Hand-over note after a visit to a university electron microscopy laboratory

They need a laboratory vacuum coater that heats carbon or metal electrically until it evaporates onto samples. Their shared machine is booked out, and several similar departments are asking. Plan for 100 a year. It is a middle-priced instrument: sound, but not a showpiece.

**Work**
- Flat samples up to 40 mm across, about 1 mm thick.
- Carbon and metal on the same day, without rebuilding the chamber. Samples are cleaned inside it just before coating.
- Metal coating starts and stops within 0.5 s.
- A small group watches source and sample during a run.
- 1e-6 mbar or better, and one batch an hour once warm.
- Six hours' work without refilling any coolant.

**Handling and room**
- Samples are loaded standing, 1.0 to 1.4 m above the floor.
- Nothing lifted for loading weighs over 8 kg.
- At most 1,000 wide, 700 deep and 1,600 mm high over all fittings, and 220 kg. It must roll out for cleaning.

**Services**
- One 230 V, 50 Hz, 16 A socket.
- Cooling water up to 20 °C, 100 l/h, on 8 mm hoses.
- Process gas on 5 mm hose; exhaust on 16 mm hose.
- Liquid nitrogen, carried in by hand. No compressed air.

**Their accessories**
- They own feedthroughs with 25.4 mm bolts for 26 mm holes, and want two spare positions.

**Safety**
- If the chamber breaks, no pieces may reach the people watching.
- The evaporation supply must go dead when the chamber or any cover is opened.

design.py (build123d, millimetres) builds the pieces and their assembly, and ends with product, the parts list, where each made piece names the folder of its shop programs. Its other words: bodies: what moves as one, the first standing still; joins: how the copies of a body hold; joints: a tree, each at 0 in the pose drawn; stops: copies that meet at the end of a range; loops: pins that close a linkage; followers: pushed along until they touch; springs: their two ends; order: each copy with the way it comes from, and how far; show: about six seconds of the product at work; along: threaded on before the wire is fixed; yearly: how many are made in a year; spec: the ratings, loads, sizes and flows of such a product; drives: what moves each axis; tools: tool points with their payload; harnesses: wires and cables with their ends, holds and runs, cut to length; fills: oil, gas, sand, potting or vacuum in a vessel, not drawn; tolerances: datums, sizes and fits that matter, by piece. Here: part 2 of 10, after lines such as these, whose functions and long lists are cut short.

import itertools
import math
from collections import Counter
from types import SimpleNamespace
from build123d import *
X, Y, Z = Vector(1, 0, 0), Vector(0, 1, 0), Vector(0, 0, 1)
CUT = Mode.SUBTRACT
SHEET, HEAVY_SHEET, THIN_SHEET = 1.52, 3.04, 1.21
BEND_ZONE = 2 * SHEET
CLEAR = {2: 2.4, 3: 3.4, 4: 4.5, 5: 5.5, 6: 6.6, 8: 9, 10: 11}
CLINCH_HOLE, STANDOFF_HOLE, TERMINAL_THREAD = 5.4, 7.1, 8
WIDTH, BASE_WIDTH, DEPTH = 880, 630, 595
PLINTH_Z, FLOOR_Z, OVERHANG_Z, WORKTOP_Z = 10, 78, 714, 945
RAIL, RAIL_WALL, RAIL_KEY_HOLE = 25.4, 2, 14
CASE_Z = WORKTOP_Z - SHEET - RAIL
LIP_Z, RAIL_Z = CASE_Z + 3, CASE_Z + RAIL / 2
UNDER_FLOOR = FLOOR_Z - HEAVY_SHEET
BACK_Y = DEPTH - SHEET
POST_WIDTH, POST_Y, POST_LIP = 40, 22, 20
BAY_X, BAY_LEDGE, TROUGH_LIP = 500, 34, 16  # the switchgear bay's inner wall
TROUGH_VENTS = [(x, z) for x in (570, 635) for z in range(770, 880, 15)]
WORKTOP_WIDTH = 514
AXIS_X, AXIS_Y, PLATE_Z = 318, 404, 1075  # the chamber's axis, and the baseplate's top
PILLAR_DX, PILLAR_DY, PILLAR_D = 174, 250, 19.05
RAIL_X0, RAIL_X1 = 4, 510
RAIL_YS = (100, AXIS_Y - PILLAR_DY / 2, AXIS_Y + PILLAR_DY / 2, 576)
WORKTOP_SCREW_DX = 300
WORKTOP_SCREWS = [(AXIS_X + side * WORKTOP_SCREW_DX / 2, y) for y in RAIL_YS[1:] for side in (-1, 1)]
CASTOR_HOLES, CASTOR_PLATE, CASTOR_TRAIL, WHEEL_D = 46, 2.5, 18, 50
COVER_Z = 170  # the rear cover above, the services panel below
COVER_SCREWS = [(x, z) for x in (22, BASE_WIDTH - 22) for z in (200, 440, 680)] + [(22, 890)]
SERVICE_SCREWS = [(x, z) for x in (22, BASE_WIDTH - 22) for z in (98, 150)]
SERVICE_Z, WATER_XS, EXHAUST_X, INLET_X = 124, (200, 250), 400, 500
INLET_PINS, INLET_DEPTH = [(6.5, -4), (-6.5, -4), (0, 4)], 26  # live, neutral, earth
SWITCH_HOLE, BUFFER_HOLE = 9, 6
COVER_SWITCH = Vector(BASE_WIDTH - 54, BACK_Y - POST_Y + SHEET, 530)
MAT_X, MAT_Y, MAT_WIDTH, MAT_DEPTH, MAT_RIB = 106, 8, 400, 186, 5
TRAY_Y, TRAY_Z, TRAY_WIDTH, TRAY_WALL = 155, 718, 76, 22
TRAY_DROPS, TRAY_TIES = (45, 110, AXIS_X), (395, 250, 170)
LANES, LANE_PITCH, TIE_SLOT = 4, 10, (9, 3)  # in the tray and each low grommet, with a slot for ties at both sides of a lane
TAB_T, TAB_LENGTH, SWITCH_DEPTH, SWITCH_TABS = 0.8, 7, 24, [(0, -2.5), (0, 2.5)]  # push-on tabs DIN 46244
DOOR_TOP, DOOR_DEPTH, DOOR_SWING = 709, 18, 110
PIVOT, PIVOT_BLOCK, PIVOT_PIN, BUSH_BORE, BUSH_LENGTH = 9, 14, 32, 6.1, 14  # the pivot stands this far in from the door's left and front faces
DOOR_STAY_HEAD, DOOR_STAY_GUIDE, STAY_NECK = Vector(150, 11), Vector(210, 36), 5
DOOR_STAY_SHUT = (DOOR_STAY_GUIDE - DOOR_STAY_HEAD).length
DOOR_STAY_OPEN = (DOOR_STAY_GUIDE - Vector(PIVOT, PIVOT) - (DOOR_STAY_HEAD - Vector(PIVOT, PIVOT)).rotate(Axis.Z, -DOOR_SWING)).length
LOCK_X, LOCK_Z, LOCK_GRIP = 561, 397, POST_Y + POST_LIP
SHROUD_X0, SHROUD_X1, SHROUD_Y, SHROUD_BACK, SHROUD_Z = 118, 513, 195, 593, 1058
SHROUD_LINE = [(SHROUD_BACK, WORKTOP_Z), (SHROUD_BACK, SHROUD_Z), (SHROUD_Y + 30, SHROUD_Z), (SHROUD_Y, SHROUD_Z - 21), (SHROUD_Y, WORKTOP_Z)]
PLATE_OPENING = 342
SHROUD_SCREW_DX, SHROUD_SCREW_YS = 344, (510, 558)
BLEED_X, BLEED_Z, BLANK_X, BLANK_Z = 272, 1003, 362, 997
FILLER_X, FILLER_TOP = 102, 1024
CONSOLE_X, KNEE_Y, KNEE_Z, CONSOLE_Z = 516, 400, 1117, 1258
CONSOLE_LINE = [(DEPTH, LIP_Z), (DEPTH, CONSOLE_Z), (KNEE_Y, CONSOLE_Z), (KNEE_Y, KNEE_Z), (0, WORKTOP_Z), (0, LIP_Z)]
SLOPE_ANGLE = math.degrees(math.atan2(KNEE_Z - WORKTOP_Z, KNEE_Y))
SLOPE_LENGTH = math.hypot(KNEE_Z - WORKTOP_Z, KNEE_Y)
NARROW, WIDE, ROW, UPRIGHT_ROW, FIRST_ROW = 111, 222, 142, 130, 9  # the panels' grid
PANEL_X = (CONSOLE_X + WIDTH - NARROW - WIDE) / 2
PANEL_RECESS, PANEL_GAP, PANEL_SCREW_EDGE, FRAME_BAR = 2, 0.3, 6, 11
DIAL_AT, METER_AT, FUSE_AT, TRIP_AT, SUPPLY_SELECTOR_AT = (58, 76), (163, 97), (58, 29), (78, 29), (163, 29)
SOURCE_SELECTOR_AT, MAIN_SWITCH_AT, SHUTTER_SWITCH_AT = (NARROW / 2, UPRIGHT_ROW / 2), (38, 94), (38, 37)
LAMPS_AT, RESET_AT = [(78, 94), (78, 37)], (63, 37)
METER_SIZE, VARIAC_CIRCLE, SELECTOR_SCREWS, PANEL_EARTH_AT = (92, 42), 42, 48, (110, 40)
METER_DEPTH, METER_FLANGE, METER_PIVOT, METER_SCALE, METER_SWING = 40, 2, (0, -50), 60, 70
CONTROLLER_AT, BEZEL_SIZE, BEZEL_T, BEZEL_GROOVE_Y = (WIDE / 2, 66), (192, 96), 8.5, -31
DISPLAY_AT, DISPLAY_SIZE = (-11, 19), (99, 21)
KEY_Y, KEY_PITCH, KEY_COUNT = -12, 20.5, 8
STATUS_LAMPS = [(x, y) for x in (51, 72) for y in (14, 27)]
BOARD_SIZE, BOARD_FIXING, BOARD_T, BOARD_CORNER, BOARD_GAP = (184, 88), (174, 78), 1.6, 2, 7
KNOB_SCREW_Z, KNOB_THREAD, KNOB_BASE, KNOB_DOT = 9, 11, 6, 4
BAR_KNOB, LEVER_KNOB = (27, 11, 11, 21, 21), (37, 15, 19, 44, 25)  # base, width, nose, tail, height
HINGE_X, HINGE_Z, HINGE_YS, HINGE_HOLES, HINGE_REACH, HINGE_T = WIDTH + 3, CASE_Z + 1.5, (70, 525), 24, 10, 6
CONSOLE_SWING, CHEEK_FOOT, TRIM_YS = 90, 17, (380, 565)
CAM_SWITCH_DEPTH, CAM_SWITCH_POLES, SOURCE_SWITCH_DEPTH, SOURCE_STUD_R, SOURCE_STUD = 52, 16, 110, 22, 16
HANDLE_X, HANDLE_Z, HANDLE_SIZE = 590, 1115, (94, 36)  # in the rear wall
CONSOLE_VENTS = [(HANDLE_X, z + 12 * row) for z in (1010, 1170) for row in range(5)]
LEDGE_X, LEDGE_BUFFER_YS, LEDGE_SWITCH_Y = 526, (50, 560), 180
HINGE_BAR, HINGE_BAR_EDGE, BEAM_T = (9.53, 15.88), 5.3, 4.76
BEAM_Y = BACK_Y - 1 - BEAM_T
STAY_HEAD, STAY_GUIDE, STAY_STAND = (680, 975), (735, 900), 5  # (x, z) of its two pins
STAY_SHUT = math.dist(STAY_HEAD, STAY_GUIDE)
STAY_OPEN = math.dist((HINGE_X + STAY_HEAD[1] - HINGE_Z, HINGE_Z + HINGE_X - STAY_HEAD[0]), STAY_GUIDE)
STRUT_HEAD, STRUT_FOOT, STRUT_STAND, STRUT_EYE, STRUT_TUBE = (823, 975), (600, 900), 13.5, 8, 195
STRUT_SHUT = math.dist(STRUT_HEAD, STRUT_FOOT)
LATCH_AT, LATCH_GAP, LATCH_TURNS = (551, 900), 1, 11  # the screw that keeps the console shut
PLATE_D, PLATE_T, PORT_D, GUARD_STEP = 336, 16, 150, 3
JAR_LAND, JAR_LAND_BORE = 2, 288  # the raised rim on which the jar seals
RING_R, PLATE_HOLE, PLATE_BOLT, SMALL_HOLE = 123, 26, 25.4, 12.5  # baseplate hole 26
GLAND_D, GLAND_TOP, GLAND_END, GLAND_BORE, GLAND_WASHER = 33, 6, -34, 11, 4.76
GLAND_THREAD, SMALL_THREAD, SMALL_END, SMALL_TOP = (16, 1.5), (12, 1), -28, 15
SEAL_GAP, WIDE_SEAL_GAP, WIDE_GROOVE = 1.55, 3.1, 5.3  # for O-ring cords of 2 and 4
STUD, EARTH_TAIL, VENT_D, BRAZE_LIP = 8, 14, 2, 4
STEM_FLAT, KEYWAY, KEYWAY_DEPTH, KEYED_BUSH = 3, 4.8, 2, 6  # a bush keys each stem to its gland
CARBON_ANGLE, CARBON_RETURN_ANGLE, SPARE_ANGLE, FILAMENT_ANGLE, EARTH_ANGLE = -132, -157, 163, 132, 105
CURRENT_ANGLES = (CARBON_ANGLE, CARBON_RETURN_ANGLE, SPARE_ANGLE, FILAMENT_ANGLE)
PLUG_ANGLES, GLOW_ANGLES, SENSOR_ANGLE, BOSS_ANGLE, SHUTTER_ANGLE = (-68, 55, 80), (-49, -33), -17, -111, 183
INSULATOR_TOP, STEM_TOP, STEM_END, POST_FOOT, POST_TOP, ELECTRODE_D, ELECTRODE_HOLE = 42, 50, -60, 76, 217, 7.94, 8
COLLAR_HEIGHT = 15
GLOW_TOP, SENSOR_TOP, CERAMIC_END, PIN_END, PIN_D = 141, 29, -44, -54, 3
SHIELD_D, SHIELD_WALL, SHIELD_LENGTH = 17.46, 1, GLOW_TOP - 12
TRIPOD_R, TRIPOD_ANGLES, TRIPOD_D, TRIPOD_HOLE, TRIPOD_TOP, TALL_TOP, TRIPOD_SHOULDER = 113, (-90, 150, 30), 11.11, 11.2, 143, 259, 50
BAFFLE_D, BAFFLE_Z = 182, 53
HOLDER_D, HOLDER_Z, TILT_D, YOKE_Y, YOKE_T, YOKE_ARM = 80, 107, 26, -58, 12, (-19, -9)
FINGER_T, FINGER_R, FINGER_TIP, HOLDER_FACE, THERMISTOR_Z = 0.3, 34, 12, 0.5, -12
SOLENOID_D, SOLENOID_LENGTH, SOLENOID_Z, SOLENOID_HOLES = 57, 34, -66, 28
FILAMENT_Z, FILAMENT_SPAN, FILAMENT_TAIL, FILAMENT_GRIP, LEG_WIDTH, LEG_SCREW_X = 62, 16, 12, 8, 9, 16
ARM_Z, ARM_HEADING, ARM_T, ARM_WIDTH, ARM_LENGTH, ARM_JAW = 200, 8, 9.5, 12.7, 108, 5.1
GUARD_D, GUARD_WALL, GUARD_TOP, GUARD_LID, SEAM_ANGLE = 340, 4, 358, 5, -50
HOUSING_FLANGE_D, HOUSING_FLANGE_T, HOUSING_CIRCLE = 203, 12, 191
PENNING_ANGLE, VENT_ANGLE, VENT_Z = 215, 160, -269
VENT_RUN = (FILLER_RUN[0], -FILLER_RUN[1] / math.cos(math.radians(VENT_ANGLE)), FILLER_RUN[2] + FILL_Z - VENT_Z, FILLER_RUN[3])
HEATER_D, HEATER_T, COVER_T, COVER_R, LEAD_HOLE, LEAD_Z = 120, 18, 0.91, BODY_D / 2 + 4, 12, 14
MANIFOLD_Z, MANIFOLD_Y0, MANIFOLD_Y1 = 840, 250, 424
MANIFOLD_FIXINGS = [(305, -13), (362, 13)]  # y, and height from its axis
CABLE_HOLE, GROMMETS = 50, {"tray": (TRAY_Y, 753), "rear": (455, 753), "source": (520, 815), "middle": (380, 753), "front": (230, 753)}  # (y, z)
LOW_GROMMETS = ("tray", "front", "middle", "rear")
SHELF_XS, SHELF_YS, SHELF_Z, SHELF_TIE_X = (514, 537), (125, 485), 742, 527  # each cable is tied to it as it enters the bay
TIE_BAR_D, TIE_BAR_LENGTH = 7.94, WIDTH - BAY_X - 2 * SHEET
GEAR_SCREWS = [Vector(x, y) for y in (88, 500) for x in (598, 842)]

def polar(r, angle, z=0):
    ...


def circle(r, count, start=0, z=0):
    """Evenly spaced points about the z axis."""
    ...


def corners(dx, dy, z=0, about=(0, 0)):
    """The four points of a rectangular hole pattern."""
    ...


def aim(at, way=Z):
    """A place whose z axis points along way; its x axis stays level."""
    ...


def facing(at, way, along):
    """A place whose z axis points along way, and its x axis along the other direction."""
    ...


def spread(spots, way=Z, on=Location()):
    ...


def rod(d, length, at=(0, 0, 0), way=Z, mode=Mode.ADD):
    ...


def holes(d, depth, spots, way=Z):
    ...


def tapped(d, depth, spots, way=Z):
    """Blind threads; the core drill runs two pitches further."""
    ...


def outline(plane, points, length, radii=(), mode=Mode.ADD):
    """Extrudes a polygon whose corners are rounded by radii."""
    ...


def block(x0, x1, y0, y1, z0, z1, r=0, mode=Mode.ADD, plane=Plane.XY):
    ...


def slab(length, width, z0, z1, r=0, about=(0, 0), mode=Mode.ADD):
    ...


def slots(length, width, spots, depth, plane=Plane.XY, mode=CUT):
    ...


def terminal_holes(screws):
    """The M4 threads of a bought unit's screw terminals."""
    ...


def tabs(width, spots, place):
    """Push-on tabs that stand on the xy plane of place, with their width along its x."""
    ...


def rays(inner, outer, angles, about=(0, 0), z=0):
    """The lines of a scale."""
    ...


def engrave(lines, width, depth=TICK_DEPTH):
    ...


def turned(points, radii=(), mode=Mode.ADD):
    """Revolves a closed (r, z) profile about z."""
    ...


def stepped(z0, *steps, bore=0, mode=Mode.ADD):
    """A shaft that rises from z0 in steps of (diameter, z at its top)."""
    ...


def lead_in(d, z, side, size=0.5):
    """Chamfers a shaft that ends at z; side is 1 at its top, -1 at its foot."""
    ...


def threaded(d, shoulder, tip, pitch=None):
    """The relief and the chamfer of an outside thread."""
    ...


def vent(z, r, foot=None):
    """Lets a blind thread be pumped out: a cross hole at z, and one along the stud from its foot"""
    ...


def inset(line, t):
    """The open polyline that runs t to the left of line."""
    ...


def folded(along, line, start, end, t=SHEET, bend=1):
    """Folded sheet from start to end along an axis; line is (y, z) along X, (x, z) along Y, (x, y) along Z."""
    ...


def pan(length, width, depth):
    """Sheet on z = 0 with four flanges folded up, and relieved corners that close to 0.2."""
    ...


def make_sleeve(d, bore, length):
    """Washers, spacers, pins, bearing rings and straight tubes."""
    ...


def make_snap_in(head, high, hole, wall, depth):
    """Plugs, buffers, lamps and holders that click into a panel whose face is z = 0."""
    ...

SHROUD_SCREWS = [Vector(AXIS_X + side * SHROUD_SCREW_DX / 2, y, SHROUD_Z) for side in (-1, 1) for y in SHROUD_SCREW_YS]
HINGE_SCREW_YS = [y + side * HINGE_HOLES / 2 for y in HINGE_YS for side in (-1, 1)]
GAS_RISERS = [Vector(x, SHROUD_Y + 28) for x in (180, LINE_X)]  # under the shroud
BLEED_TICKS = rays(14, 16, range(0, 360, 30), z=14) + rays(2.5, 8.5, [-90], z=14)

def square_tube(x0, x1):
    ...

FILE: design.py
def make_top_rail():
    with BuildPart() as piece:
        square_tube(RAIL_X0, RAIL_X1)
        for d, depth in ((CLEAR[8], RAIL), (RAIL_KEY_HOLE, RAIL_WALL)):
            holes(d, depth, [(AXIS_X + side * PILLAR_DX / 2, 0, 0) for side in (-1, 1)])
        holes(4, RAIL_WALL, [(AXIS_X + side * WORKTOP_SCREW_DX / 2, 0, RAIL) for side in (-1, 1)], -Z)  # M4
    return piece.part


def make_fascia():
    with BuildPart() as piece:
        pan(WIDTH, CASE_Z - OVERHANG_Z, POST_Y)
        holes(CLEAR[6], SHEET, [(PIVOT, CASE_Z - OVERHANG_Z, PIVOT)], -Y)
    return piece.part


def make_trough():
    """The overhanging bay that holds the switchgear."""
    with BuildPart() as piece:
        folded("Y", [(BAY_X + BAY_LEDGE, CASE_Z), (BAY_X, CASE_Z), (BAY_X, OVERHANG_Z), (WIDTH, OVERHANG_Z), (WIDTH, CASE_Z), (WIDTH - TROUGH_LIP, CASE_Z)], POST_Y, BACK_Y)
        block(BAY_X, BAY_X + SHEET, SHEET + 0.5, POST_Y, OVERHANG_Z + BEND_ZONE + 1, CASE_Z - BEND_ZONE - 1)  # shuts the bay off up to the fascia
        holes(CLEAR[4], SHEET, [(WIDTH, y, HINGE_Z - HINGE_REACH) for y in HINGE_SCREW_YS], -X)
        holes(SWITCH_HOLE, SHEET, [(LEDGE_X, LEDGE_SWITCH_Y, CASE_Z)], -Z)
        holes(STANDOFF_HOLE, SHEET, [spot + Z * OVERHANG_Z for spot in GEAR_SCREWS])
        holes(CLEAR[5], SHEET, [(BAY_X, y, MANIFOLD_Z + dz) for y, dz in MANIFOLD_FIXINGS], X)
        holes(CABLE_HOLE, SHEET, [(BAY_X, y, z) for y, z in GROMMETS.values()], X)
    return piece.part


def make_trough_back():
    with BuildPart() as piece:
        block(BAY_X, WIDTH, OVERHANG_Z, CASE_Z, 0, SHEET, BEND_ZONE)
        slots(50, 5, TROUGH_VENTS, SHEET)
        holes(13, SHEET, [LATCH_AT])
    return piece.part


def tie_slots(x, y):
    """The middles of the slots between and beside the lanes that are centred on y."""
    return [(x, y + LANE_PITCH * (k - LANES / 2)) for k in range(LANES + 1)]


def make_tie_shelf():
    """Welded into the bay, behind the low grommets"""
    foot, edge = SHELF_XS
    with BuildPart() as piece:
        folded("Y", [(edge, SHELF_Z), (foot, SHELF_Z), (foot, OVERHANG_Z + SHEET)], *SHELF_YS)
        slots(*TIE_SLOT, [spot for name in LOW_GROMMETS for spot in tie_slots(SHELF_TIE_X, GROMMETS[name][0])], -SHEET, Plane.XY.offset(SHELF_Z))
    return piece.part


def make_tie_bar():
    """Carries cables where there is no wall to hold them"""
    return make_sleeve(TIE_BAR_D, 0, TIE_BAR_LENGTH)


def make_cable_tray():
    """Carries the leads across the pump bay, behind the fascia"""
    front, back, top = TRAY_Y - TRAY_WIDTH / 2, TRAY_Y + TRAY_WIDTH / 2, TRAY_Z + TRAY_WALL
    with BuildPart() as piece:
        folded("X", [(front, top), (front, TRAY_Z), (back, TRAY_Z), (back, top)], SHEET, BAY_X)
        holes(CABLE_HOLE, SHEET, [(x, TRAY_Y, TRAY_Z) for x in TRAY_DROPS])
        slots(*TIE_SLOT, [spot for x in TRAY_TIES for spot in tie_slots(x, TRAY_Y)], SHEET, Plane.XY.offset(TRAY_Z))
    return piece.part


def make_rear_cover():
    top = CASE_Z - BEND_ZONE
    vents = [(105 + 84 * column, z + 16 * row) for z, columns in ((230, 6), (760, 5)) for column in range(columns) for row in range(6)]
    with BuildPart() as piece:
        outline(Plane.XY, [(3, COVER_Z + 4), (BASE_WIDTH - 3, COVER_Z + 4), (BASE_WIDTH - 3, OVERHANG_Z - 1), (BAY_X - 1, OVERHANG_Z - 1), (BAY_X - 1, top - 4), (3, top - 4)], SHEET, [2] * 6)
        folded("X", [(COVER_Z, 16), (COVER_Z, 0), (COVER_Z + 20, 0)], POST_WIDTH + 3, BASE_WIDTH - POST_WIDTH - 3)
        folded("X", [(top - 20, 0), (top, 0), (top, 16)], POST_WIDTH + 3, BAY_X - 6)
        slots(64, 6, vents, SHEET)
        holes(CLEAR[4], SHEET, COVER_SCREWS)
    return piece.part


def make_switch_bracket():
    """Welded to the right side; carries the rear cover's interlock"""
    (x, y, z), wall = COVER_SWITCH, BASE_WIDTH - SHEET
    with BuildPart() as piece:
        folded("Z", [(x - 12, y - SHEET), (wall, y - SHEET), (wall, y + 15)], z - 15, z + 15)
        holes(SWITCH_HOLE, SHEET, [COVER_SWITCH], -Y)
    return piece.part


def make_services_panel():
    with BuildPart() as piece:
        block(3, BASE_WIDTH - 3, FLOOR_Z - 4, COVER_Z - 1, 0, SHEET, 2)
        holes(CLEAR[4], SHEET, SERVICE_SCREWS)
        holes(12.5, SHEET, [(x, SERVICE_Z) for x in WATER_XS])
        holes(22.5, SHEET, [(EXHAUST_X, SERVICE_Z)])
        slab(32, 24, 0, SHEET, 1, (INLET_X, SERVICE_Z), CUT)
    return piece.part


def make_mains_inlet():
    """IEC 60320 C20, snap-in."""
    with BuildPart() as piece:
        slab(37, 29, 0, 2.5, 3)
        slab(31.8, 23.8, -INLET_DEPTH, 0, 1)
        slab(32.9, 12, -SHEET - 2, -SHEET)
        slab(29, 21, -19, 2.5, 3, mode=CUT)
        for pin in INLET_PINS:
            slab(5, 2, -19, -3, about=pin)
        tabs(6.3, INLET_PINS, Pos(0, 0, -INLET_DEPTH - TAB_LENGTH + 0.5))
    return piece.part


def make_cable_bush():
    with BuildPart() as piece:
        add(make_snap_in(CABLE_HOLE + 5, 2, CABLE_HOLE, SHEET, 8))
        rod(CABLE_HOLE - 5, 10, (0, 0, -8), mode=CUT)
    return piece.part


def make_castor_fork():
    with BuildPart() as piece:
        slab(60, 60, UNDER_FLOOR - CASTOR_PLATE, UNDER_FLOOR, 6)
        rod(42, 13, (0, 0, UNDER_FLOOR - CASTOR_PLATE), -Z)
        for y in (13, -10.5):
            outline(Plane.XZ.offset(-y), [(-15, 61), (CASTOR_TRAIL - 7, WHEEL_D / 2 - 8), (CASTOR_TRAIL + 9, WHEEL_D / 2 - 8), (16, 61)], 2.5, [0, 5, 5])
        rod(8, 30, (CASTOR_TRAIL, -15, WHEEL_D / 2), Y)
        holes(CLEAR[6], CASTOR_PLATE, corners(CASTOR_HOLES, CASTOR_HOLES, UNDER_FLOOR), -Z)
    return piece.part


def make_castor_wheel():
    with BuildPart() as piece:
        turned([(WHEEL_D / 2, -10.2), (WHEEL_D / 2, 10.2), (4.05, 10.2), (4.05, -10.2)], [3, 3])
    return piece.part


def make_worktop():
    with BuildPart() as piece:
        pan(WORKTOP_WIDTH, DEPTH, WORKTOP_Z - LIP_Z)
        holes(PLATE_OPENING, SHEET, [(AXIS_X, DEPTH - AXIS_Y)])
        holes(16, SHEET, [(FILLER_X, DEPTH - AXIS_Y - y) for y in (0, polar(VENT_RUN[1], VENT_ANGLE).Y)])
        holes(LEAD_HOLE, SHEET, [(spot.X, DEPTH - spot.Y) for spot in GAS_RISERS])
        holes(CLEAR[4], SHEET, [(x, DEPTH - y) for x, y in WORKTOP_SCREWS])
    return piece.part


def make_mat():
    ribs = [(x + dx, z) for x in range(0, MAT_WIDTH, MAT_RIB) for dx, z in ((0.5, 2), (1.5, 3), (3.5, 3), (4.5, 2))]
    with BuildPart() as piece:
        outline(Plane.XZ.offset(-MAT_DEPTH), [(0, 0), (MAT_WIDTH, 0), (MAT_WIDTH, 2), *ribs[::-1], (0, 2)], MAT_DEPTH)
    return piece.part


def make_shroud():
    with BuildPart() as piece:
        folded("X", SHROUD_LINE, SHROUD_X0, SHROUD_X1)
        holes(PLATE_OPENING, 20, [(AXIS_X, AXIS_Y, SHROUD_Z)], -Z)
        holes(CLEAR[4], SHEET, SHROUD_SCREWS, -Z)
        holes(10.3, SHEET, [(BLEED_X, SHROUD_Y, BLEED_Z)], Y)
        holes(15, SHEET, [(BLANK_X, SHROUD_Y, BLANK_Z)], Y)
    return piece.part


def make_shroud_cheek():
    with BuildPart() as piece:
        outline(Plane.YZ, inset(SHROUD_LINE, SHEET), SHEET, [0, SHEET, SHEET, SHEET])
    return piece.part


def make_shroud_bracket(side):
    """A Z that stands on the worktop: side -1 on the left, 1 on the right"""
    web, top = WORKTOP_SCREW_DX / 2 + 11, SHROUD_Z - SHEET
    line = [(web + 22, top), (web, top), (web, WORKTOP_Z + SHEET), (web - 19, WORKTOP_Z + SHEET)]
    with BuildPart() as piece:
        folded("Y", line, SHROUD_SCREW_YS[0] - 10, RAIL_YS[-1] + 10)
        holes(CLINCH_HOLE, SHEET, [(SHROUD_SCREW_DX / 2, y, top) for y in SHROUD_SCREW_YS], -Z)
        holes(CLEAR[4], SHEET, [(WORKTOP_SCREW_DX / 2, y, WORKTOP_Z) for y in RAIL_YS[2:]])
        if side < 0:
            mirror(about=Plane.YZ, mode=Mode.REPLACE)
    return piece.part


def make_bleed_valve():
    """Panel-mounted needle valve with two hose tails."""
    with BuildPart() as piece:
        stepped(-36, (22, -SHEET), (10, 4))
        rod(5, 50, (-25, 0, -28), X)
        rod(6.1, 24, (0, 0, -20), mode=CUT)
    return piece.part


def make_spindle(d, depth, reach):
    """The shaft of a valve or switch, with a flat for its knob's screw."""
    with BuildPart() as piece:
        stepped(-depth, (d, reach))
        block(-d, d, -d, 0.5 - d / 2, 5, reach, mode=CUT)
    return piece.part

def knob_bore(shaft, depth, nut_room):
    """Shaft hole, room for the panel nut, and an M4 thread toward -y."""
    rod(shaft + 0.1, depth, mode=CUT)
    if nut_room:
        rod(nut_room, 4.5, mode=CUT)
    holes(4, KNOB_THREAD, [(0, 0, KNOB_SCREW_Z)], -Y)
    holes(CLEAR[4], 40, [(0, -KNOB_THREAD, KNOB_SCREW_Z)], -Y)


def make_bleed_knob():
    with BuildPart() as piece:
        turned([(0, 14), (19.5, 14), (20, 1), (0, 1)], [0, 1.5])
        knob_bore(6, 12, 17)
        engrave(BLEED_TICKS, 1.2)
    return piece.part


# ---------------------------------------------------------------- door


def make_door():
    height = DOOR_TOP - FLOOR_Z
    with BuildPart() as piece:
        pan(BASE_WIDTH, height, DOOR_DEPTH)
        holes(CLEAR[6], height, [(PIVOT, 0, PIVOT)], Y)
        holes(22.5, SHEET, [(LOCK_X, DOOR_TOP - LOCK_Z)])
        holes(5, SHEET, [(DOOR_STAY_HEAD.X, height, DOOR_STAY_HEAD.Y)], -Y)  # for a clinch stud
    return piece.part


def make_door_bush():
    return make_sleeve(11, BUSH_BORE, BUSH_LENGTH)


def make_pivot_pin():
    """Clevis pin ISO 2341; the upper one hangs by its head."""
    with BuildPart() as piece:
        stepped(-PIVOT_PIN, (6, 0), (10, 2))
        lead_in(6, -PIVOT_PIN, -1, 1)
    return piece.part


def make_pivot_spacer():
    return make_sleeve(11, 6.4, 4.5)


def make_pivot_block():
    with BuildPart() as piece:
        block(3.5 - PIVOT, 11, 3.5 - PIVOT, POST_Y - PIVOT, 0, PIVOT_BLOCK, 1)
        rod(6, PIVOT_BLOCK, mode=CUT)
        holes(4, 11, [(0, 0, PIVOT_BLOCK / 2)], X)  # M4
    return piece.part


def make_stay_bush():
    with BuildPart() as piece:
        stepped(0, (8, STAY_NECK), (14, STAY_NECK + 2), bore=5.2)
    return piece.part


def make_lock_body():
    with BuildPart() as piece:
        turned([(7.05, 6), (13, 6), (15.5, 0), (11, 0), (11, -30), (7.05, -30)], [0, 2])
    return piece.part


def make_lock_spindle():
    with BuildPart() as piece:
        stepped(-LOCK_GRIP, (17, -30.1), (14, 6.1), (17, 8))
        slab(8, 8, -LOCK_GRIP - HEAVY_SHEET + 0.2, -LOCK_GRIP)
        slab(2, 10, 3, 8, mode=CUT)
        rod(5, 12, (0, 0, -LOCK_GRIP - HEAVY_SHEET), mode=CUT)
    return piece.part


def make_lock_cam():
    with BuildPart() as piece:
        slots(50, 20, [(15, 0)], HEAVY_SHEET, mode=Mode.ADD)
        slab(8.2, 8.2, 0, HEAVY_SHEET, mode=CUT)
    return piece.part


# ---------------------------------------------------------------- console

SLOPE = Pos(PANEL_X, 0, WORKTOP_Z) * Rot(SLOPE_ANGLE, 0, 0) * Pos(0, 0, -PANEL_RECESS)
UPRIGHT = Pos(PANEL_X, KNEE_Y, KNEE_Z) * Rot(90, 0, 0) * Pos(0, 0, -PANEL_RECESS)
NARROW_PANELS = [SLOPE * Pos(0, FIRST_ROW + ROW * row) for row in range(3)]
WIDE_PANELS = [place * Pos(NARROW, 0) for place in NARROW_PANELS]
SELECTOR_PANEL = UPRIGHT * Pos(WIDE, 0)
PANELS = [*((place, NARROW, ROW) for place in NARROW_PANELS), *((place, WIDE, ROW) for place in WIDE_PANELS), (UPRIGHT, WIDE, UPRIGHT_ROW), (SELECTOR_PANEL, NARROW, UPRIGHT_ROW)]
CONTROLLER = WIDE_PANELS[0] * Pos(*CONTROLLER_AT)
CONTROLLER_BOARD = CONTROLLER * Pos(0, 0, -HEAVY_SHEET - BOARD_GAP - BOARD_T)
DIAL = UPRIGHT * Pos(*DIAL_AT)
METER = UPRIGHT * Pos(*METER_AT)
CAM_SWITCHES = [NARROW_PANELS[0] * Pos(*MAIN_SWITCH_AT) * Rot(0, 0, 90), NARROW_PANELS[0] * Pos(*SHUTTER_SWITCH_AT), UPRIGHT * Pos(*SUPPLY_SELECTOR_AT)]
SOURCE_SELECTOR = SELECTOR_PANEL * Pos(*SOURCE_SELECTOR_AT) * Rot(0, 0, -45)
STAY_PINS = spread([(x, BEAM_Y, z) for x, z in (STAY_HEAD, STAY_GUIDE)], -Y)
STRUT_PINS = spread([(x, BEAM_Y, z) for x, z in (STRUT_HEAD, STRUT_FOOT)], -Y)
STRUT_EYES = [pin * Pos(0, 0, STRUT_STAND + 0.2 + STRUT_EYE / 2) for pin in STRUT_PINS]
STRUT = facing(STRUT_EYES[0].position, -Y, STRUT_EYES[1].position - STRUT_EYES[0].position)
LATCH = aim((LATCH_AT[0], BEAM_Y + BEAM_T, LATCH_AT[1]), Y)
HINGE_BARS = [Pos(WIDTH - SHEET - HINGE_BAR[0] / 2, 0, HINGE_Z + side * HINGE_REACH) * Rot(0, 90 - 90 * side, 0) for side in (-1, 1)]  # trough, console
SUPPLY_SELECTOR_SCREWS = [Vector(SUPPLY_SELECTOR_AT) + spot for spot in circle(SELECTOR_SCREWS / 2, 2)]
PANEL_EARTH = UPRIGHT * facing((*PANEL_EARTH_AT, -HEAVY_SHEET), -Z, Y)
CAM_SWITCH_ENTRIES = corners(CAM_SWITCH_POLES, CAM_SWITCH_POLES, -CAM_SWITCH_DEPTH)
SOURCE_STUDS = circle(SOURCE_STUD_R, 4, 45, -SOURCE_SWITCH_DEPTH)  # right, top, left, bottom
SELECTOR_LUGS = [SOURCE_SELECTOR * facing(spot - Z * 2, Z, (spot.X, spot.Y)) for spot in SOURCE_STUDS]
METER_SCREWS = spread([(x, 0, -METER_DEPTH) for x in (-12, 12)], -Z)
VARIAC_SCREWS = spread([(x, -66, -108) for x in (-15, 0, 15)], -Y)  # neutral, brush, live
SWITCH_TICKS = rays(16, 20, (90, 180), MAIN_SWITCH_AT) + rays(16, 20, (45, 90, 135), SHUTTER_SWITCH_AT)
POWER_TICKS = rays(31, 35, [90], DIAL_AT) + rays(15.5, 19.5, range(0, 181, 45), SUPPLY_SELECTOR_AT)
SELECTOR_TICKS = rays(22, 28, (45, 90, 135, 180), SOURCE_SELECTOR_AT)
DIAL_TICKS = rays(23, 28, range(90, 391, 30))


def panel_screws(width, height):
    return corners(width - 2 * PANEL_SCREW_EDGE, height - 2 * PANEL_SCREW_EDGE, about=(width / 2, height / 2))


def make_console_wrap():
    with BuildPart() as piece:
        folded("X", CONSOLE_LINE, CONSOLE_X, WIDTH)
        block(0, NARROW + WIDE, FIRST_ROW, SLOPE_LENGTH + 5, -2, 6, mode=CUT, plane=Plane(SLOPE))
        block(0, NARROW + WIDE, -5, UPRIGHT_ROW, -2, 6, mode=CUT, plane=Plane(UPRIGHT))
        slots(HANDLE_SIZE[0], 4, CONSOLE_VENTS, SHEET, Plane.XZ.offset(-DEPTH))
        with BuildSketch(Plane((HANDLE_X, DEPTH, HANDLE_Z), X, -Y)):
            RectangleRounded(*HANDLE_SIZE, 3)
        extrude(amount=SHEET, mode=CUT)
    return piece.part


def make_console_handle():
    """A recessed grip, by which the console is swung open"""
    length, width = HANDLE_SIZE
    with BuildPart() as piece:
        slab(length + 8, width + 8, 0, 2, 6)
        slab(length - 0.2, width - 0.2, -24, 0, 3)
        slab(length - 30, width + 1, -SHEET - 2, -SHEET)
        slab(length - 4, width - 4, -22, 2, 2, mode=CUT)
    return piece.part


def console_cheek():
    line, bottom = inset(CONSOLE_LINE, SHEET), LIP_Z + BEND_ZONE + 1
    outline(Plane.YZ, [(line[0][0], bottom), *line[1:-1], (line[-1][0], bottom)], SHEET, [0, SHEET, SHEET, 2 * SHEET, SHEET])


def make_left_console_cheek():
    """Its foot rests on the buffers and presses the interlock switch."""
    with BuildPart() as piece:
        console_cheek()
        folded("Y", [(0, LIP_Z + 15), (0, LIP_Z), (CHEEK_FOOT, LIP_Z)], 4, DEPTH - 4)
    return piece.part


def make_right_console_cheek():
    """Its foot stiffens the edge that carries the hinges."""
    with BuildPart() as piece:
        console_cheek()
        folded("Y", [(SHEET - CHEEK_FOOT, LIP_Z), (SHEET, LIP_Z), (SHEET, LIP_Z + 15)], 4, DEPTH - 4)
        holes(CLEAR[4], SHEET, [(0, y, HINGE_Z + HINGE_REACH) for y in HINGE_SCREW_YS], X)
    return piece.part


def make_panel_frame():
    """Welded between the cheeks, with a window and four M3 threads for each panel"""
    toe = polar(3, SLOPE_ANGLE)
    line = inset([(KNEE_Y, CONSOLE_Z - 4), (KNEE_Y, KNEE_Z), (toe.X, WORKTOP_Z + toe.Y)], PANEL_RECESS + HEAVY_SHEET)
    with BuildPart() as piece:
        folded("X", line, CONSOLE_X + SHEET, WIDTH - SHEET, HEAVY_SHEET)
        for place, width, height in PANELS:
            face = Plane(place)
            block(FRAME_BAR, width - FRAME_BAR, FRAME_BAR, height - FRAME_BAR, -8, 0, 3, CUT, face)
            holes(3, 8, [face.from_local_coords(spot) for spot in panel_screws(width, height)], -face.z_dir)
    return piece.part


def panel_blank(width, height):
    block(PANEL_GAP, width - PANEL_GAP, PANEL_GAP + 0.3, height - PANEL_GAP - 0.3, -HEAVY_SHEET, 0, 0.5)
    holes(CLEAR[3], HEAVY_SHEET, panel_screws(width, height), -Z)


def make_narrow_blanking_panel():
    with BuildPart() as piece:
        panel_blank(NARROW, ROW)
    return piece.part


def make_wide_blanking_panel():
    with BuildPart() as piece:
        panel_blank(WIDE, ROW)
    return piece.part


def make_switch_panel():
    with BuildPart() as piece:
        panel_blank(NARROW, ROW)
        holes(10.3, HEAVY_SHEET, [MAIN_SWITCH_AT, SHUTTER_SWITCH_AT], -Z)
        holes(4, HEAVY_SHEET, LAMPS_AT, -Z)
        holes(6, HEAVY_SHEET, [RESET_AT], -Z)
        engrave(SWITCH_TICKS, 0.5)
    return piece.part


def make_controller_panel():
    with BuildPart() as piece:
        panel_blank(WIDE, ROW)
        slab(160, 68, -HEAVY_SHEET, 0, 3, CONTROLLER_AT, CUT)
        holes(CLEAR[3], HEAVY_SHEET, corners(*BOARD_FIXING, about=CONTROLLER_AT), -Z)
    return piece.part


def make_power_panel():
    with BuildPart() as piece:
        panel_blank(WIDE, UPRIGHT_ROW)
        holes(10.3, HEAVY_SHEET, [DIAL_AT, SUPPLY_SELECTOR_AT], -Z)
        holes(CLEAR[4], HEAVY_SHEET, [Vector(DIAL_AT) + spot for spot in circle(VARIAC_CIRCLE / 2, 3, 90)], -Z)
        holes(11, HEAVY_SHEET, [FUSE_AT], -Z)
        holes(6, HEAVY_SHEET, [TRIP_AT], -Z)
        slab(METER_SIZE[0] - 4, METER_SIZE[1] - 4, -HEAVY_SHEET, 0, 1, METER_AT, CUT)
        holes(CLEAR[3], HEAVY_SHEET, SUPPLY_SELECTOR_SCREWS, -Z)
        engrave(POWER_TICKS, 0.5)
    return piece.part


def make_selector_panel():
    with BuildPart() as piece:
        panel_blank(NARROW, UPRIGHT_ROW)
        holes(16.3, HEAVY_SHEET, [SOURCE_SELECTOR_AT], -Z)
        engrave(SELECTOR_TICKS, 0.5)
    return piece.part


def make_ammeter():
    width, height = METER_SIZE
    with BuildPart() as piece:
        slab(width + 0.08, height + 0.08, 0, METER_FLANGE, 1.5)  # tight in the bezel
        slab(width - 4.2, height - 4.2, -METER_DEPTH, 0, 1)
        slab(width - 3, 12, -HEAVY_SHEET - 2, -HEAVY_SHEET)
        with Locations((*METER_PIVOT, METER_FLANGE)), PolarLocations(METER_SCALE, 11, 90 - METER_SWING / 2, METER_SWING, endpoint=True):
            Box(4, 0.4, 0.4, mode=CUT)
        terminal_holes(METER_SCREWS)
    return piece.part


def make_ammeter_pointer():
    """Drawn at zero."""
    with BuildPart() as piece:
        with Locations(Pos(*METER_PIVOT, METER_FLANGE) * Rot(0, 0, 90 + METER_SWING / 2) * Pos(METER_SCALE, 0)):
            Box(24, 0.6, 0.4, align=(Align.MAX, Align.CENTER, Align.MIN))
    return piece.part


def make_ammeter_window():
    with BuildPart() as piece:
        slab(*METER_SIZE, 3, 4, 1.5)
    return piece.part


def make_ammeter_bezel():
    with BuildPart() as piece:
        slab(METER_SIZE[0] + 6, METER_SIZE[1] + 6, 0, 4, 2)
        slab(*METER_SIZE, 0, 4, 1.5, mode=CUT)
    return piece.part


def make_variable_transformer():
    """Loses 30 W at 4 A: an evaporation of five minutes warms its 3.7 kg by 6 K, and the vents behind it carry that off."""
    with BuildPart() as piece:
        turned([(0, -126), (54, -126), (54, -34), (27, -34), (27, -HEAVY_SHEET), (0, -HEAVY_SHEET)], [0, 10, 10])
        block(-25, 25, -66, -45, -120, -95, 2)
        rod(6.1, 60, way=-Z, mode=CUT)
        holes(4, 12, circle(VARIAC_CIRCLE / 2, 3, 90, -HEAVY_SHEET), -Z)
        terminal_holes(VARIAC_SCREWS)
    return piece.part


def make_dial_knob():
    with BuildPart() as piece:
        turned([(0, 24), (17.5, 24), (18.5, 4.5), (12, 4.5), (12, 3), (0, 3)], [0, 2])
        knob_bore(6, 18, 0)
    return piece.part


def make_dial_skirt():
    with BuildPart() as piece:
        stepped(-SHEET, (58, 0), bore=24.1)
        engrave(DIAL_TICKS, 0.5)
    return piece.part


def make_cam_switch():
    """With a threaded bush, and a two-hole fixing flange."""
    with BuildPart() as piece:
        slab(32, 32, -CAM_SWITCH_DEPTH, -HEAVY_SHEET, 4)
        holes(5, 8, CAM_SWITCH_ENTRIES)
        stepped(-HEAVY_SHEET, (10, 4))
        slab(SELECTOR_SCREWS + 7, 14, -HEAVY_SHEET - 5, -HEAVY_SHEET, 5)
        rod(6.1, 24, (0, 0, -20), mode=CUT)
        holes(3, 5, circle(SELECTOR_SCREWS / 2, 2, 0, -HEAVY_SHEET), -Z)
    return piece.part


def make_source_switch():
    with BuildPart() as piece:
        stepped(-SOURCE_SWITCH_DEPTH, (72, -HEAVY_SHEET), (16, 4))
        for spot in SOURCE_STUDS:
            rod(8, SOURCE_STUD, spot, -Z)
        rod(8.1, 44, (0, 0, -40), mode=CUT)
    return piece.part


def pointer_knob(base, width, nose, tail, high):
    """A round base under a bar that points to +y."""
    stepped(0.5, (base, KNOB_BASE))
    outline(Plane.YZ.offset(-width / 2), [(nose, KNOB_BASE - 1), (nose, 10), (nose - 4, high), (-tail, high), (-tail, KNOB_BASE - 1)], width, [0, 0, 3, 3])
    holes(KNOB_DOT, 0.5, [(0, nose - 10, high)], -Z)


def make_bar_knob():
    with BuildPart() as piece:
        pointer_knob(*BAR_KNOB)
        knob_bore(6, 16, 17)
    return piece.part


def make_lever_knob():
    with BuildPart() as piece:
        pointer_knob(*LEVER_KNOB)
        knob_bore(8, 18, 25)
    return piece.part


def make_controller_bezel():
    with BuildPart() as piece:
        slab(*BEZEL_SIZE, 0, BEZEL_T, 2)
        chamfer(piece.edges().group_by(Axis.Z)[-1], 0.8)
        slab(*DISPLAY_SIZE, 0, BEZEL_T, 2, DISPLAY_AT, CUT)
        slab(BEZEL_SIZE[0], 1.6, BEZEL_T - 1, BEZEL_T, about=(0, BEZEL_GROOVE_Y), mode=CUT)
        slots(26, 4, [(0, KEY_Y)], BEZEL_T)  # for the keypad's tail
        holes(3, BEZEL_T, STATUS_LAMPS)
        tapped(3, 5.2, corners(*BOARD_FIXING))
    return piece.part


def make_light_pipe():
    with BuildPart() as piece:
        stepped(-16, (3.04, 0), (3.8, 0.5))
    return piece.part


def make_keypad():
    with BuildPart() as piece:
        slab(KEY_COUNT * KEY_PITCH + 2, 22, 0, 0.4, 1)
    return piece.part


def make_key():
    with BuildPart() as piece:
        slab(KEY_PITCH - 2.5, 18, 0, 0.9, 1)
        slab(KEY_PITCH - 5.5, 10, 0.4, 0.9, 1, (0, -2.5), CUT)
    return piece.part


def make_display():
    with BuildPart() as piece:
        slab(DISPLAY_SIZE[0] + 12, DISPLAY_SIZE[1] + 7, 0, BOARD_GAP + 2)
        slab(DISPLAY_SIZE[0] - 0.6, DISPLAY_SIZE[1] - 0.6, BOARD_GAP + 2, BOARD_GAP + HEAVY_SHEET + BEZEL_T - 0.5, 2)
    return piece.part


def make_controller_board():
    with BuildPart() as piece:
        slab(*BOARD_SIZE, 0, BOARD_T, BOARD_CORNER)
        holes(3.2, BOARD_T, corners(*BOARD_FIXING))
    return piece.part


def hinge_leaf(side):
    """A leaf beside the pin, which lies along y: side 1 above it, -1 below."""
    near, far = sorted((side * 3.3, side * 16))
    block(-20, 20, near, far, -HINGE_T / 2, HINGE_T / 2, 2, plane=Plane.YZ)
    for y0, y1 in ((-8.9, 8.9),) if side > 0 else ((-18, -9), (9, 18)):
        rod(HINGE_T, y1 - y0, (0, y0, 0), Y)
        block(-2.5, 2.5, y0, y1, *sorted((0, side * 4)))
    holes(CLEAR[4], HINGE_T, [(-HINGE_T / 2, y * HINGE_HOLES / 2, side * HINGE_REACH) for y in (-1, 1)], X)


def make_fixed_hinge_leaf():
    with BuildPart() as piece:
        hinge_leaf(-1)
        rod(3, 20, (0, -10, 0), Y)
    return piece.part


def make_moving_hinge_leaf():
    with BuildPart() as piece:
        hinge_leaf(1)
        rod(3.1, 20, (0, -10, 0), Y, CUT)
    return piece.part


def slotted_stay(shut, opened, width):
    """An eye, and a slot whose far end meets a pin of 8 when the cover is open."""
    slots(opened + width, width, [(opened / 2, 0)], HEAVY_SHEET, mode=Mode.ADD)
    rod(8.2, HEAVY_SHEET, mode=CUT)
    slots(opened - shut + 12, 8.2, [((opened + shut - 4) / 2, 0)], HEAVY_SHEET)


def make_stay():
    with BuildPart() as piece:
        slotted_stay(STAY_SHUT, STAY_OPEN, 22)
    return piece.part


def make_door_stay():
    with BuildPart() as piece:
        slotted_stay(DOOR_STAY_SHUT, DOOR_STAY_OPEN, 16)
    return piece.part


def make_stay_pin():
    with BuildPart() as piece:
        stepped(0, (19, STAY_STAND), (8, STAY_STAND + 3.4), bore=5)  # M5
    return piece.part


def make_strut_pin():
    top = STRUT_STAND + STRUT_EYE + 0.4
    with BuildPart() as piece:
        stepped(0, (19, STRUT_STAND), (8, top))
        tapped(5, 8.5, [Z * top], -Z)
    return piece.part


def strut_eye(x, way):
    rod(15, STRUT_EYE, (x, 0, -STRUT_EYE / 2))
    slab(18, 10, -STRUT_EYE / 2, STRUT_EYE / 2, about=(x + 9 * way, 0))
    rod(8.2, STRUT_EYE, (x, 0, -STRUT_EYE / 2), mode=CUT)


def make_strut_tube():
    with BuildPart() as piece:
        strut_eye(0, 1)
        rod(15, STRUT_TUBE - 18, X * 18, X)
        rod(6.1, STRUT_TUBE - 30, X * 30, X, CUT)
    return piece.part


def make_strut_rod():
    with BuildPart() as piece:
        strut_eye(STRUT_SHUT, -1)
        rod(6, STRUT_TUBE - 23, X * (STRUT_SHUT - 18), -X)
    return piece.part


def make_latch_tongue():
    """Hangs from the console's left cheek; the tip of the console screw stands in its hole."""
    (x, z), cheek, foot = LATCH_AT, CONSOLE_X + SHEET, LIP_Z + 5
    with BuildPart() as piece:
        outline(Plane.XY, [(cheek, foot), (x - 11, foot), (x - 11, z - 11), (x + 11, z - 11), (x + 11, foot + 35), (cheek, foot + 35)], HEAVY_SHEET, [0, 3, 8, 8, 12])
        holes(7, HEAVY_SHEET, [LATCH_AT])
    return piece.part


def make_edge_trim():
    """Pushed over a sheet's edge, x = 0, where the loom passes."""
    half = SHEET / 2
    with BuildPart() as piece:
        outline(Plane.XZ.offset(-TRIM_YS[1]), [(-1.6, -half - 1), (4, -half - 1), (4, half + 1), (-1.6, half + 1)], TRIM_YS[1] - TRIM_YS[0], [1.6, 0, 0, 1.6])
        block(0, 4, *TRIM_YS, -half, half, mode=CUT)
    return piece.part


def make_hinge_bar():
    """Welded behind the wall that the hinges are screwed to"""
    with BuildPart() as piece:
        block(-HINGE_BAR[0] / 2, HINGE_BAR[0] / 2, POST_Y + 2, BEAM_Y, -HINGE_BAR_EDGE, HINGE_BAR[1] - HINGE_BAR_EDGE)
        holes(4, HINGE_BAR[0], [(HINGE_BAR[0] / 2, y, 0) for y in HINGE_SCREW_YS], -X)  # M4
    return piece.part


def make_beam(left, z0, z1):
    """Leads the stay's pull, 480 N with a hand on the open console, from its pin to the hinge bar"""
    with BuildPart() as piece:
        block(left + SHEET, WIDTH - SHEET, z0, z1, -BEAM_T, 0, 1)
    return piece.part


def make_trough_beam():
    with BuildPart() as piece:
        add(make_beam(BAY_X, STAY_GUIDE[1] - 15, STAY_GUIDE[1] + 15))
        holes(6, BEAM_T, [LATCH_AT], -Z)  # M6
    return piece.part


def make_console_beam():
    return make_beam(CONSOLE_X, LIP_Z + BEND_ZONE, STAY_HEAD[1] + 13)


# ---------------------------------------------------------------- chamber

CHAMBER = Pos(AXIS_X, AXIS_Y, PLATE_Z)


def on_ring(angles, z=0, r=RING_R):
    """Places on the baseplate's ring of holes, with x pointing outward."""
    return [CHAMBER * Pos(polar(r, angle, z)) * Rot(0, 0, angle) for angle in angles]


LARGE_GLANDS = (*CURRENT_ANGLES, EARTH_ANGLE, *PLUG_ANGLES)
SMALL_GLANDS = (*GLOW_ANGLES, SENSOR_ANGLE)
SHUTTER = on_ring([SHUTTER_ANGLE])[0]
SOLENOID_TABS = facing((0, 0.5 - SOLENOID_D / 2, 14 - SOLENOID_LENGTH), -Y, X)
HOLDER = CHAMBER * Pos(0, 0, HOLDER_Z)
TILT_PIVOT = HOLDER * aim((0, YOKE_Y + YOKE_T, 0), Y)
HOLDER_PIVOT = HOLDER * aim((0, 0, YOKE_ARM[0]), -Z)
ARM = CHAMBER * Pos(polar(RING_R, CARBON_ANGLE, ARM_Z)) * Rot(0, 0, ARM_HEADING)
RETURN_LEAD = [(-6, -66, 214), (-48, -55, 196), (-58, -40, 178), (-45, -30, 157), (-67, -32, 153), (-84, -42, 172), (-88, -48, 196)]
THERMISTOR = HOLDER * aim((0, YOKE_Y + THERMISTOR_Z, -TILT_D / 2), -Z)
SENSOR_LEAD = [(20, -66, 58), (48, -30, 68), (78, 0, 88), (120, -15, 66)]
FINGERS = [HOLDER * Pos(0, 0, HOLDER_FACE) * Rot(0, 0, angle) for angle in (90, 270)]
FILAMENT_FEET = [polar(RING_R, angle) for angle in (FILAMENT_ANGLE, EARTH_ANGLE)]
FILAMENT_TIPS = [polar(FILAMENT_SPAN / 2, (FILAMENT_ANGLE + EARTH_ANGLE) / 2 + side) for side in (90, -90)]
FILAMENT_SCREWS = [tip + (foot - tip).normalized() * FILAMENT_GRIP + tip.normalized() * 2.1 for foot, tip in zip(FILAMENT_FEET, FILAMENT_TIPS)]
LEG_CLAMPS = [CHAMBER * Location(Plane(foot + Z * FILAMENT_Z, screw - foot, Z)) for foot, screw in zip(FILAMENT_FEET, FILAMENT_SCREWS)]
PLATE_HOLES = [polar(RING_R, angle) for angle in (*LARGE_GLANDS, SHUTTER_ANGLE, 0)]
SMALL_HOLES = [polar(RING_R, angle) for angle in SMALL_GLANDS]
PILLAR_LENGTH = PLATE_Z - PLATE_T - CASE_Z - RAIL
LEG_LENGTH = round((FILAMENT_SCREWS[0] - FILAMENT_FEET[0]).length, 1)


def make_baseplate():
    with BuildPart() as piece:
        stepped(-PLATE_T, (PLATE_D, -GUARD_STEP), (GUARD_D - 2 * GUARD_WALL - 1, JAR_LAND), bore=PORT_D)
        rod(JAR_LAND_BORE, JAR_LAND, mode=CUT)
        holes(PLATE_HOLE, PLATE_T, PLATE_HOLES, -Z)
        holes(SMALL_HOLE, PLATE_T, SMALL_HOLES, -Z)
        tapped(6, STUD + 1.5, [*(polar(TRIPOD_R, angle) for angle in TRIPOD_ANGLES), polar(RING_R + 6, BOSS_ANGLE)], -Z)
        tapped(6, STUD + 1.5, circle(HOUSING_CIRCLE / 2, 8, 22.5, -PLATE_T) + corners(PILLAR_DX, PILLAR_DY, -PLATE_T))
    return piece.part

def make_pillar():
    with BuildPart() as piece:
        stepped(0, (PILLAR_D, PILLAR_LENGTH), (6, PILLAR_LENGTH + STUD))
        threaded(6, PILLAR_LENGTH, PILLAR_LENGTH + STUD)
        tapped(8, 16, [(0, 0, 0)])
        holes(5, PILLAR_D, [(-PILLAR_D / 2, 0, 50)], X)  # for a tommy bar
    return piece.part


def gland(*boss):
    """A baseplate bolt of 25.4 with an M16x1.5 tail; its head presses an O-ring."""
    turned([(0, GLAND_END), (8, GLAND_END), (8, 2 - PLATE_T), (PLATE_BOLT / 2, 2 - PLATE_T), (PLATE_BOLT / 2, SEAL_GAP), (GLAND_D / 2, SEAL_GAP), (GLAND_D / 2, 3), (11, GLAND_TOP), *boss])
    threaded(GLAND_THREAD[0], 2 - PLATE_T, GLAND_END, GLAND_THREAD[1])
    lead_in(PLATE_BOLT, 2 - PLATE_T, -1, 1)


def make_gland_ring():
    """The outer wall of the O-ring's groove, and the head's stop"""
    return make_sleeve(GLAND_D, 30.8, SEAL_GAP)


def make_small_gland_ring():
    return make_sleeve(24, 17.8, SEAL_GAP)


def make_gland_washer():
    return make_sleeve(34, 16.5, GLAND_WASHER)


def make_blanking_plug():
    with BuildPart() as piece:
        gland((0, GLAND_TOP))
    return piece.part


def make_leadthrough_body():
    with BuildPart() as piece:
        gland((0, GLAND_TOP))
        stepped(GLAND_END, (GLAND_BORE, GLAND_TOP - SEAL_GAP), (16, GLAND_TOP), mode=CUT)
        slab(KEYWAY, GLAND_D, GLAND_END, GLAND_END + KEYWAY_DEPTH, mode=CUT)
    return piece.part


def make_leadthrough_insulator():
    with BuildPart() as piece:
        stepped(GLAND_END + KEYWAY_DEPTH + 0.2, (GLAND_BORE - 0.2, GLAND_TOP), (19, INSULATOR_TOP), bore=8.1)
        rod(13, SEAL_GAP, (0, 0, INSULATOR_TOP), -Z, CUT)
    return piece.part


def make_leadthrough_stem():
    with BuildPart() as piece:
        stepped(STEM_END, (8, INSULATOR_TOP), (15.8, STEM_TOP), (6, STEM_TOP + STUD))
        threaded(6, STEM_TOP, STEM_TOP + STUD)
        lead_in(8, STEM_END, -1, 0.75)  # M8
        block(STEM_FLAT, 8, -4, 4, STEM_END, GLAND_END + KEYWAY_DEPTH + 1, mode=CUT)
    return piece.part


def make_leadthrough_bush():
    """Its tongue lies in the gland's keyway, and its bore on the stem's flat."""
    with BuildPart() as piece:
        rod(19, KEYED_BUSH + KEYWAY_DEPTH - 0.2, -Z * KEYED_BUSH)
        for side in (-1, 1):
            slab(20, 20, 0, KEYWAY_DEPTH, about=(side * (20 + KEYWAY - 0.2) / 2, 0), mode=CUT)
        with BuildSketch(Plane.XY.offset(-KEYED_BUSH)) as bore:
            Circle(4.1)
            split(bisect_by=Plane.YZ.offset(STEM_FLAT + 0.1), keep=Keep.BOTTOM)
            fillet(bore.vertices().group_by(Axis.X)[-1], 1.2)
        extrude(amount=KEYED_BUSH + KEYWAY_DEPTH, mode=CUT)
    return piece.part


def make_earth_electrode():
    with BuildPart() as piece:
        gland((8, GLAND_TOP), (8, STEM_TOP), (3, STEM_TOP), (3, STEM_TOP + STUD), (0, STEM_TOP + STUD))
        rod(8, EARTH_TAIL, (0, 0, GLAND_END), -Z)
        threaded(6, STEM_TOP, STEM_TOP + STUD)
        threaded(8, GLAND_END, GLAND_END - EARTH_TAIL)
    return piece.part


def make_cable_lug():
    with BuildPart() as piece:
        slots(28, 15, [(6, 0)], 2, mode=Mode.ADD)
        rod(9, 16, (16, 0, 2), -Z)
        rod(6.5, 12, (16, 0, -14), mode=CUT)
        rod(8.4, 2, mode=CUT)
    return piece.part


def make_post_socket():
    with BuildPart() as piece:
        stepped(STEM_TOP, (11, POST_FOOT), bore=5)
        for z, way in ((STEM_TOP, Z), (POST_FOOT, -Z)):
            holes(6, STUD + 2, [(0, 0, z)], way)  # M6
        vent(POST_FOOT - STUD - 3.5, 5.5)
    return piece.part


def make_electrode_post():
    with BuildPart() as piece:
        stepped(POST_FOOT - STUD, (6, POST_FOOT), (ELECTRODE_D, POST_TOP - 9), (6, POST_TOP))
        threaded(6, POST_FOOT, POST_FOOT - STUD)
        threaded(6, POST_TOP - 9, POST_TOP)
    return piece.part


def make_post_nut():
    return make_sleeve(17.4, 6, 8.5)


def make_post_collar():
    with BuildPart() as piece:
        turned([(ELECTRODE_HOLE / 2, 0), (7.5, 0), (8.5, 1), (8.5, COLLAR_HEIGHT - 1), (7.5, COLLAR_HEIGHT), (ELECTRODE_HOLE / 2, COLLAR_HEIGHT)])
        holes(4, 9, [(0, 0, COLLAR_HEIGHT / 2)], X)  # M4
    return piece.part


def make_earth_boss():
    with BuildPart() as piece:
        stepped(-STUD, (6, 0), (25, 29), (5, 32))
        threaded(6, 0, -STUD)
        rod(VENT_D, STUD + 13, (0, 0, -STUD), mode=CUT)
        holes(8, 16, [(12.5, 0, 13)], -X)
    return piece.part


def make_small_gland():
    """The ceramic is brazed to a thin lip at its end, which gives as it cools."""
    spigot, lip = SHIELD_D / 2 - SHIELD_WALL - 0.03, SMALL_END + BRAZE_LIP
    with BuildPart() as piece:
        turned([(4.25, lip), (6, lip), (6, SEAL_GAP), (12, SEAL_GAP), (12, 3), (9, GLAND_TOP), (spigot, GLAND_TOP), (spigot, SMALL_TOP), (4.25, SMALL_TOP)])
        stepped(SMALL_END, (9.3, lip + 0.5), bore=8.1)
        lead_in(12, lip, -1, 0.6)  # M12x1
    return piece.part


def make_ceramic_insulator(d, top, shank):
    with BuildPart() as piece:
        stepped(CERAMIC_END, (shank, SMALL_TOP), (d, top), bore=PIN_D + 0.1)
    return piece.part


def make_glow_insulator(shank=8):
    return make_ceramic_insulator(15, GLOW_TOP, shank)


def make_sensor_insulator(shank=8):
    return make_ceramic_insulator(11, SENSOR_TOP, shank)


def make_glow_pin():
    return make_sleeve(PIN_D, 0, GLOW_TOP + 4 - PIN_END)


def make_sensor_pin():
    return make_sleeve(PIN_D, 0, SENSOR_TOP + 4 - PIN_END)


def make_pin_cap():
    with BuildPart() as piece:
        rod(7.5, 6)
        rod(PIN_D + 0.1, 4, mode=CUT)
    return piece.part


def make_glow_shield():
    return make_sleeve(SHIELD_D, SHIELD_D - 2 * SHIELD_WALL, SHIELD_LENGTH)


def make_tripod_foot():
    with BuildPart() as piece:
        stepped(-STUD, (6, 0), (20, 14), (15.5, TRIPOD_SHOULDER))
        threaded(6, 0, -STUD)
        tapped(6, STUD + 2, [(0, 0, TRIPOD_SHOULDER)], -Z)
        vent(5, 10, -STUD)
        vent(TRIPOD_SHOULDER - STUD - 2.5, 7.75)
    return piece.part


def make_tripod_post(top=TRIPOD_TOP):
    with BuildPart() as piece:
        stepped(TRIPOD_SHOULDER - STUD, (6, TRIPOD_SHOULDER), (TRIPOD_D, top))
        threaded(6, TRIPOD_SHOULDER, TRIPOD_SHOULDER - STUD)
        lead_in(TRIPOD_D, top, 1)
    return piece.part


def make_tall_post():
    return make_tripod_post(TALL_TOP)


def make_baffle():
    return make_sleeve(BAFFLE_D, 0, THIN_SHEET)
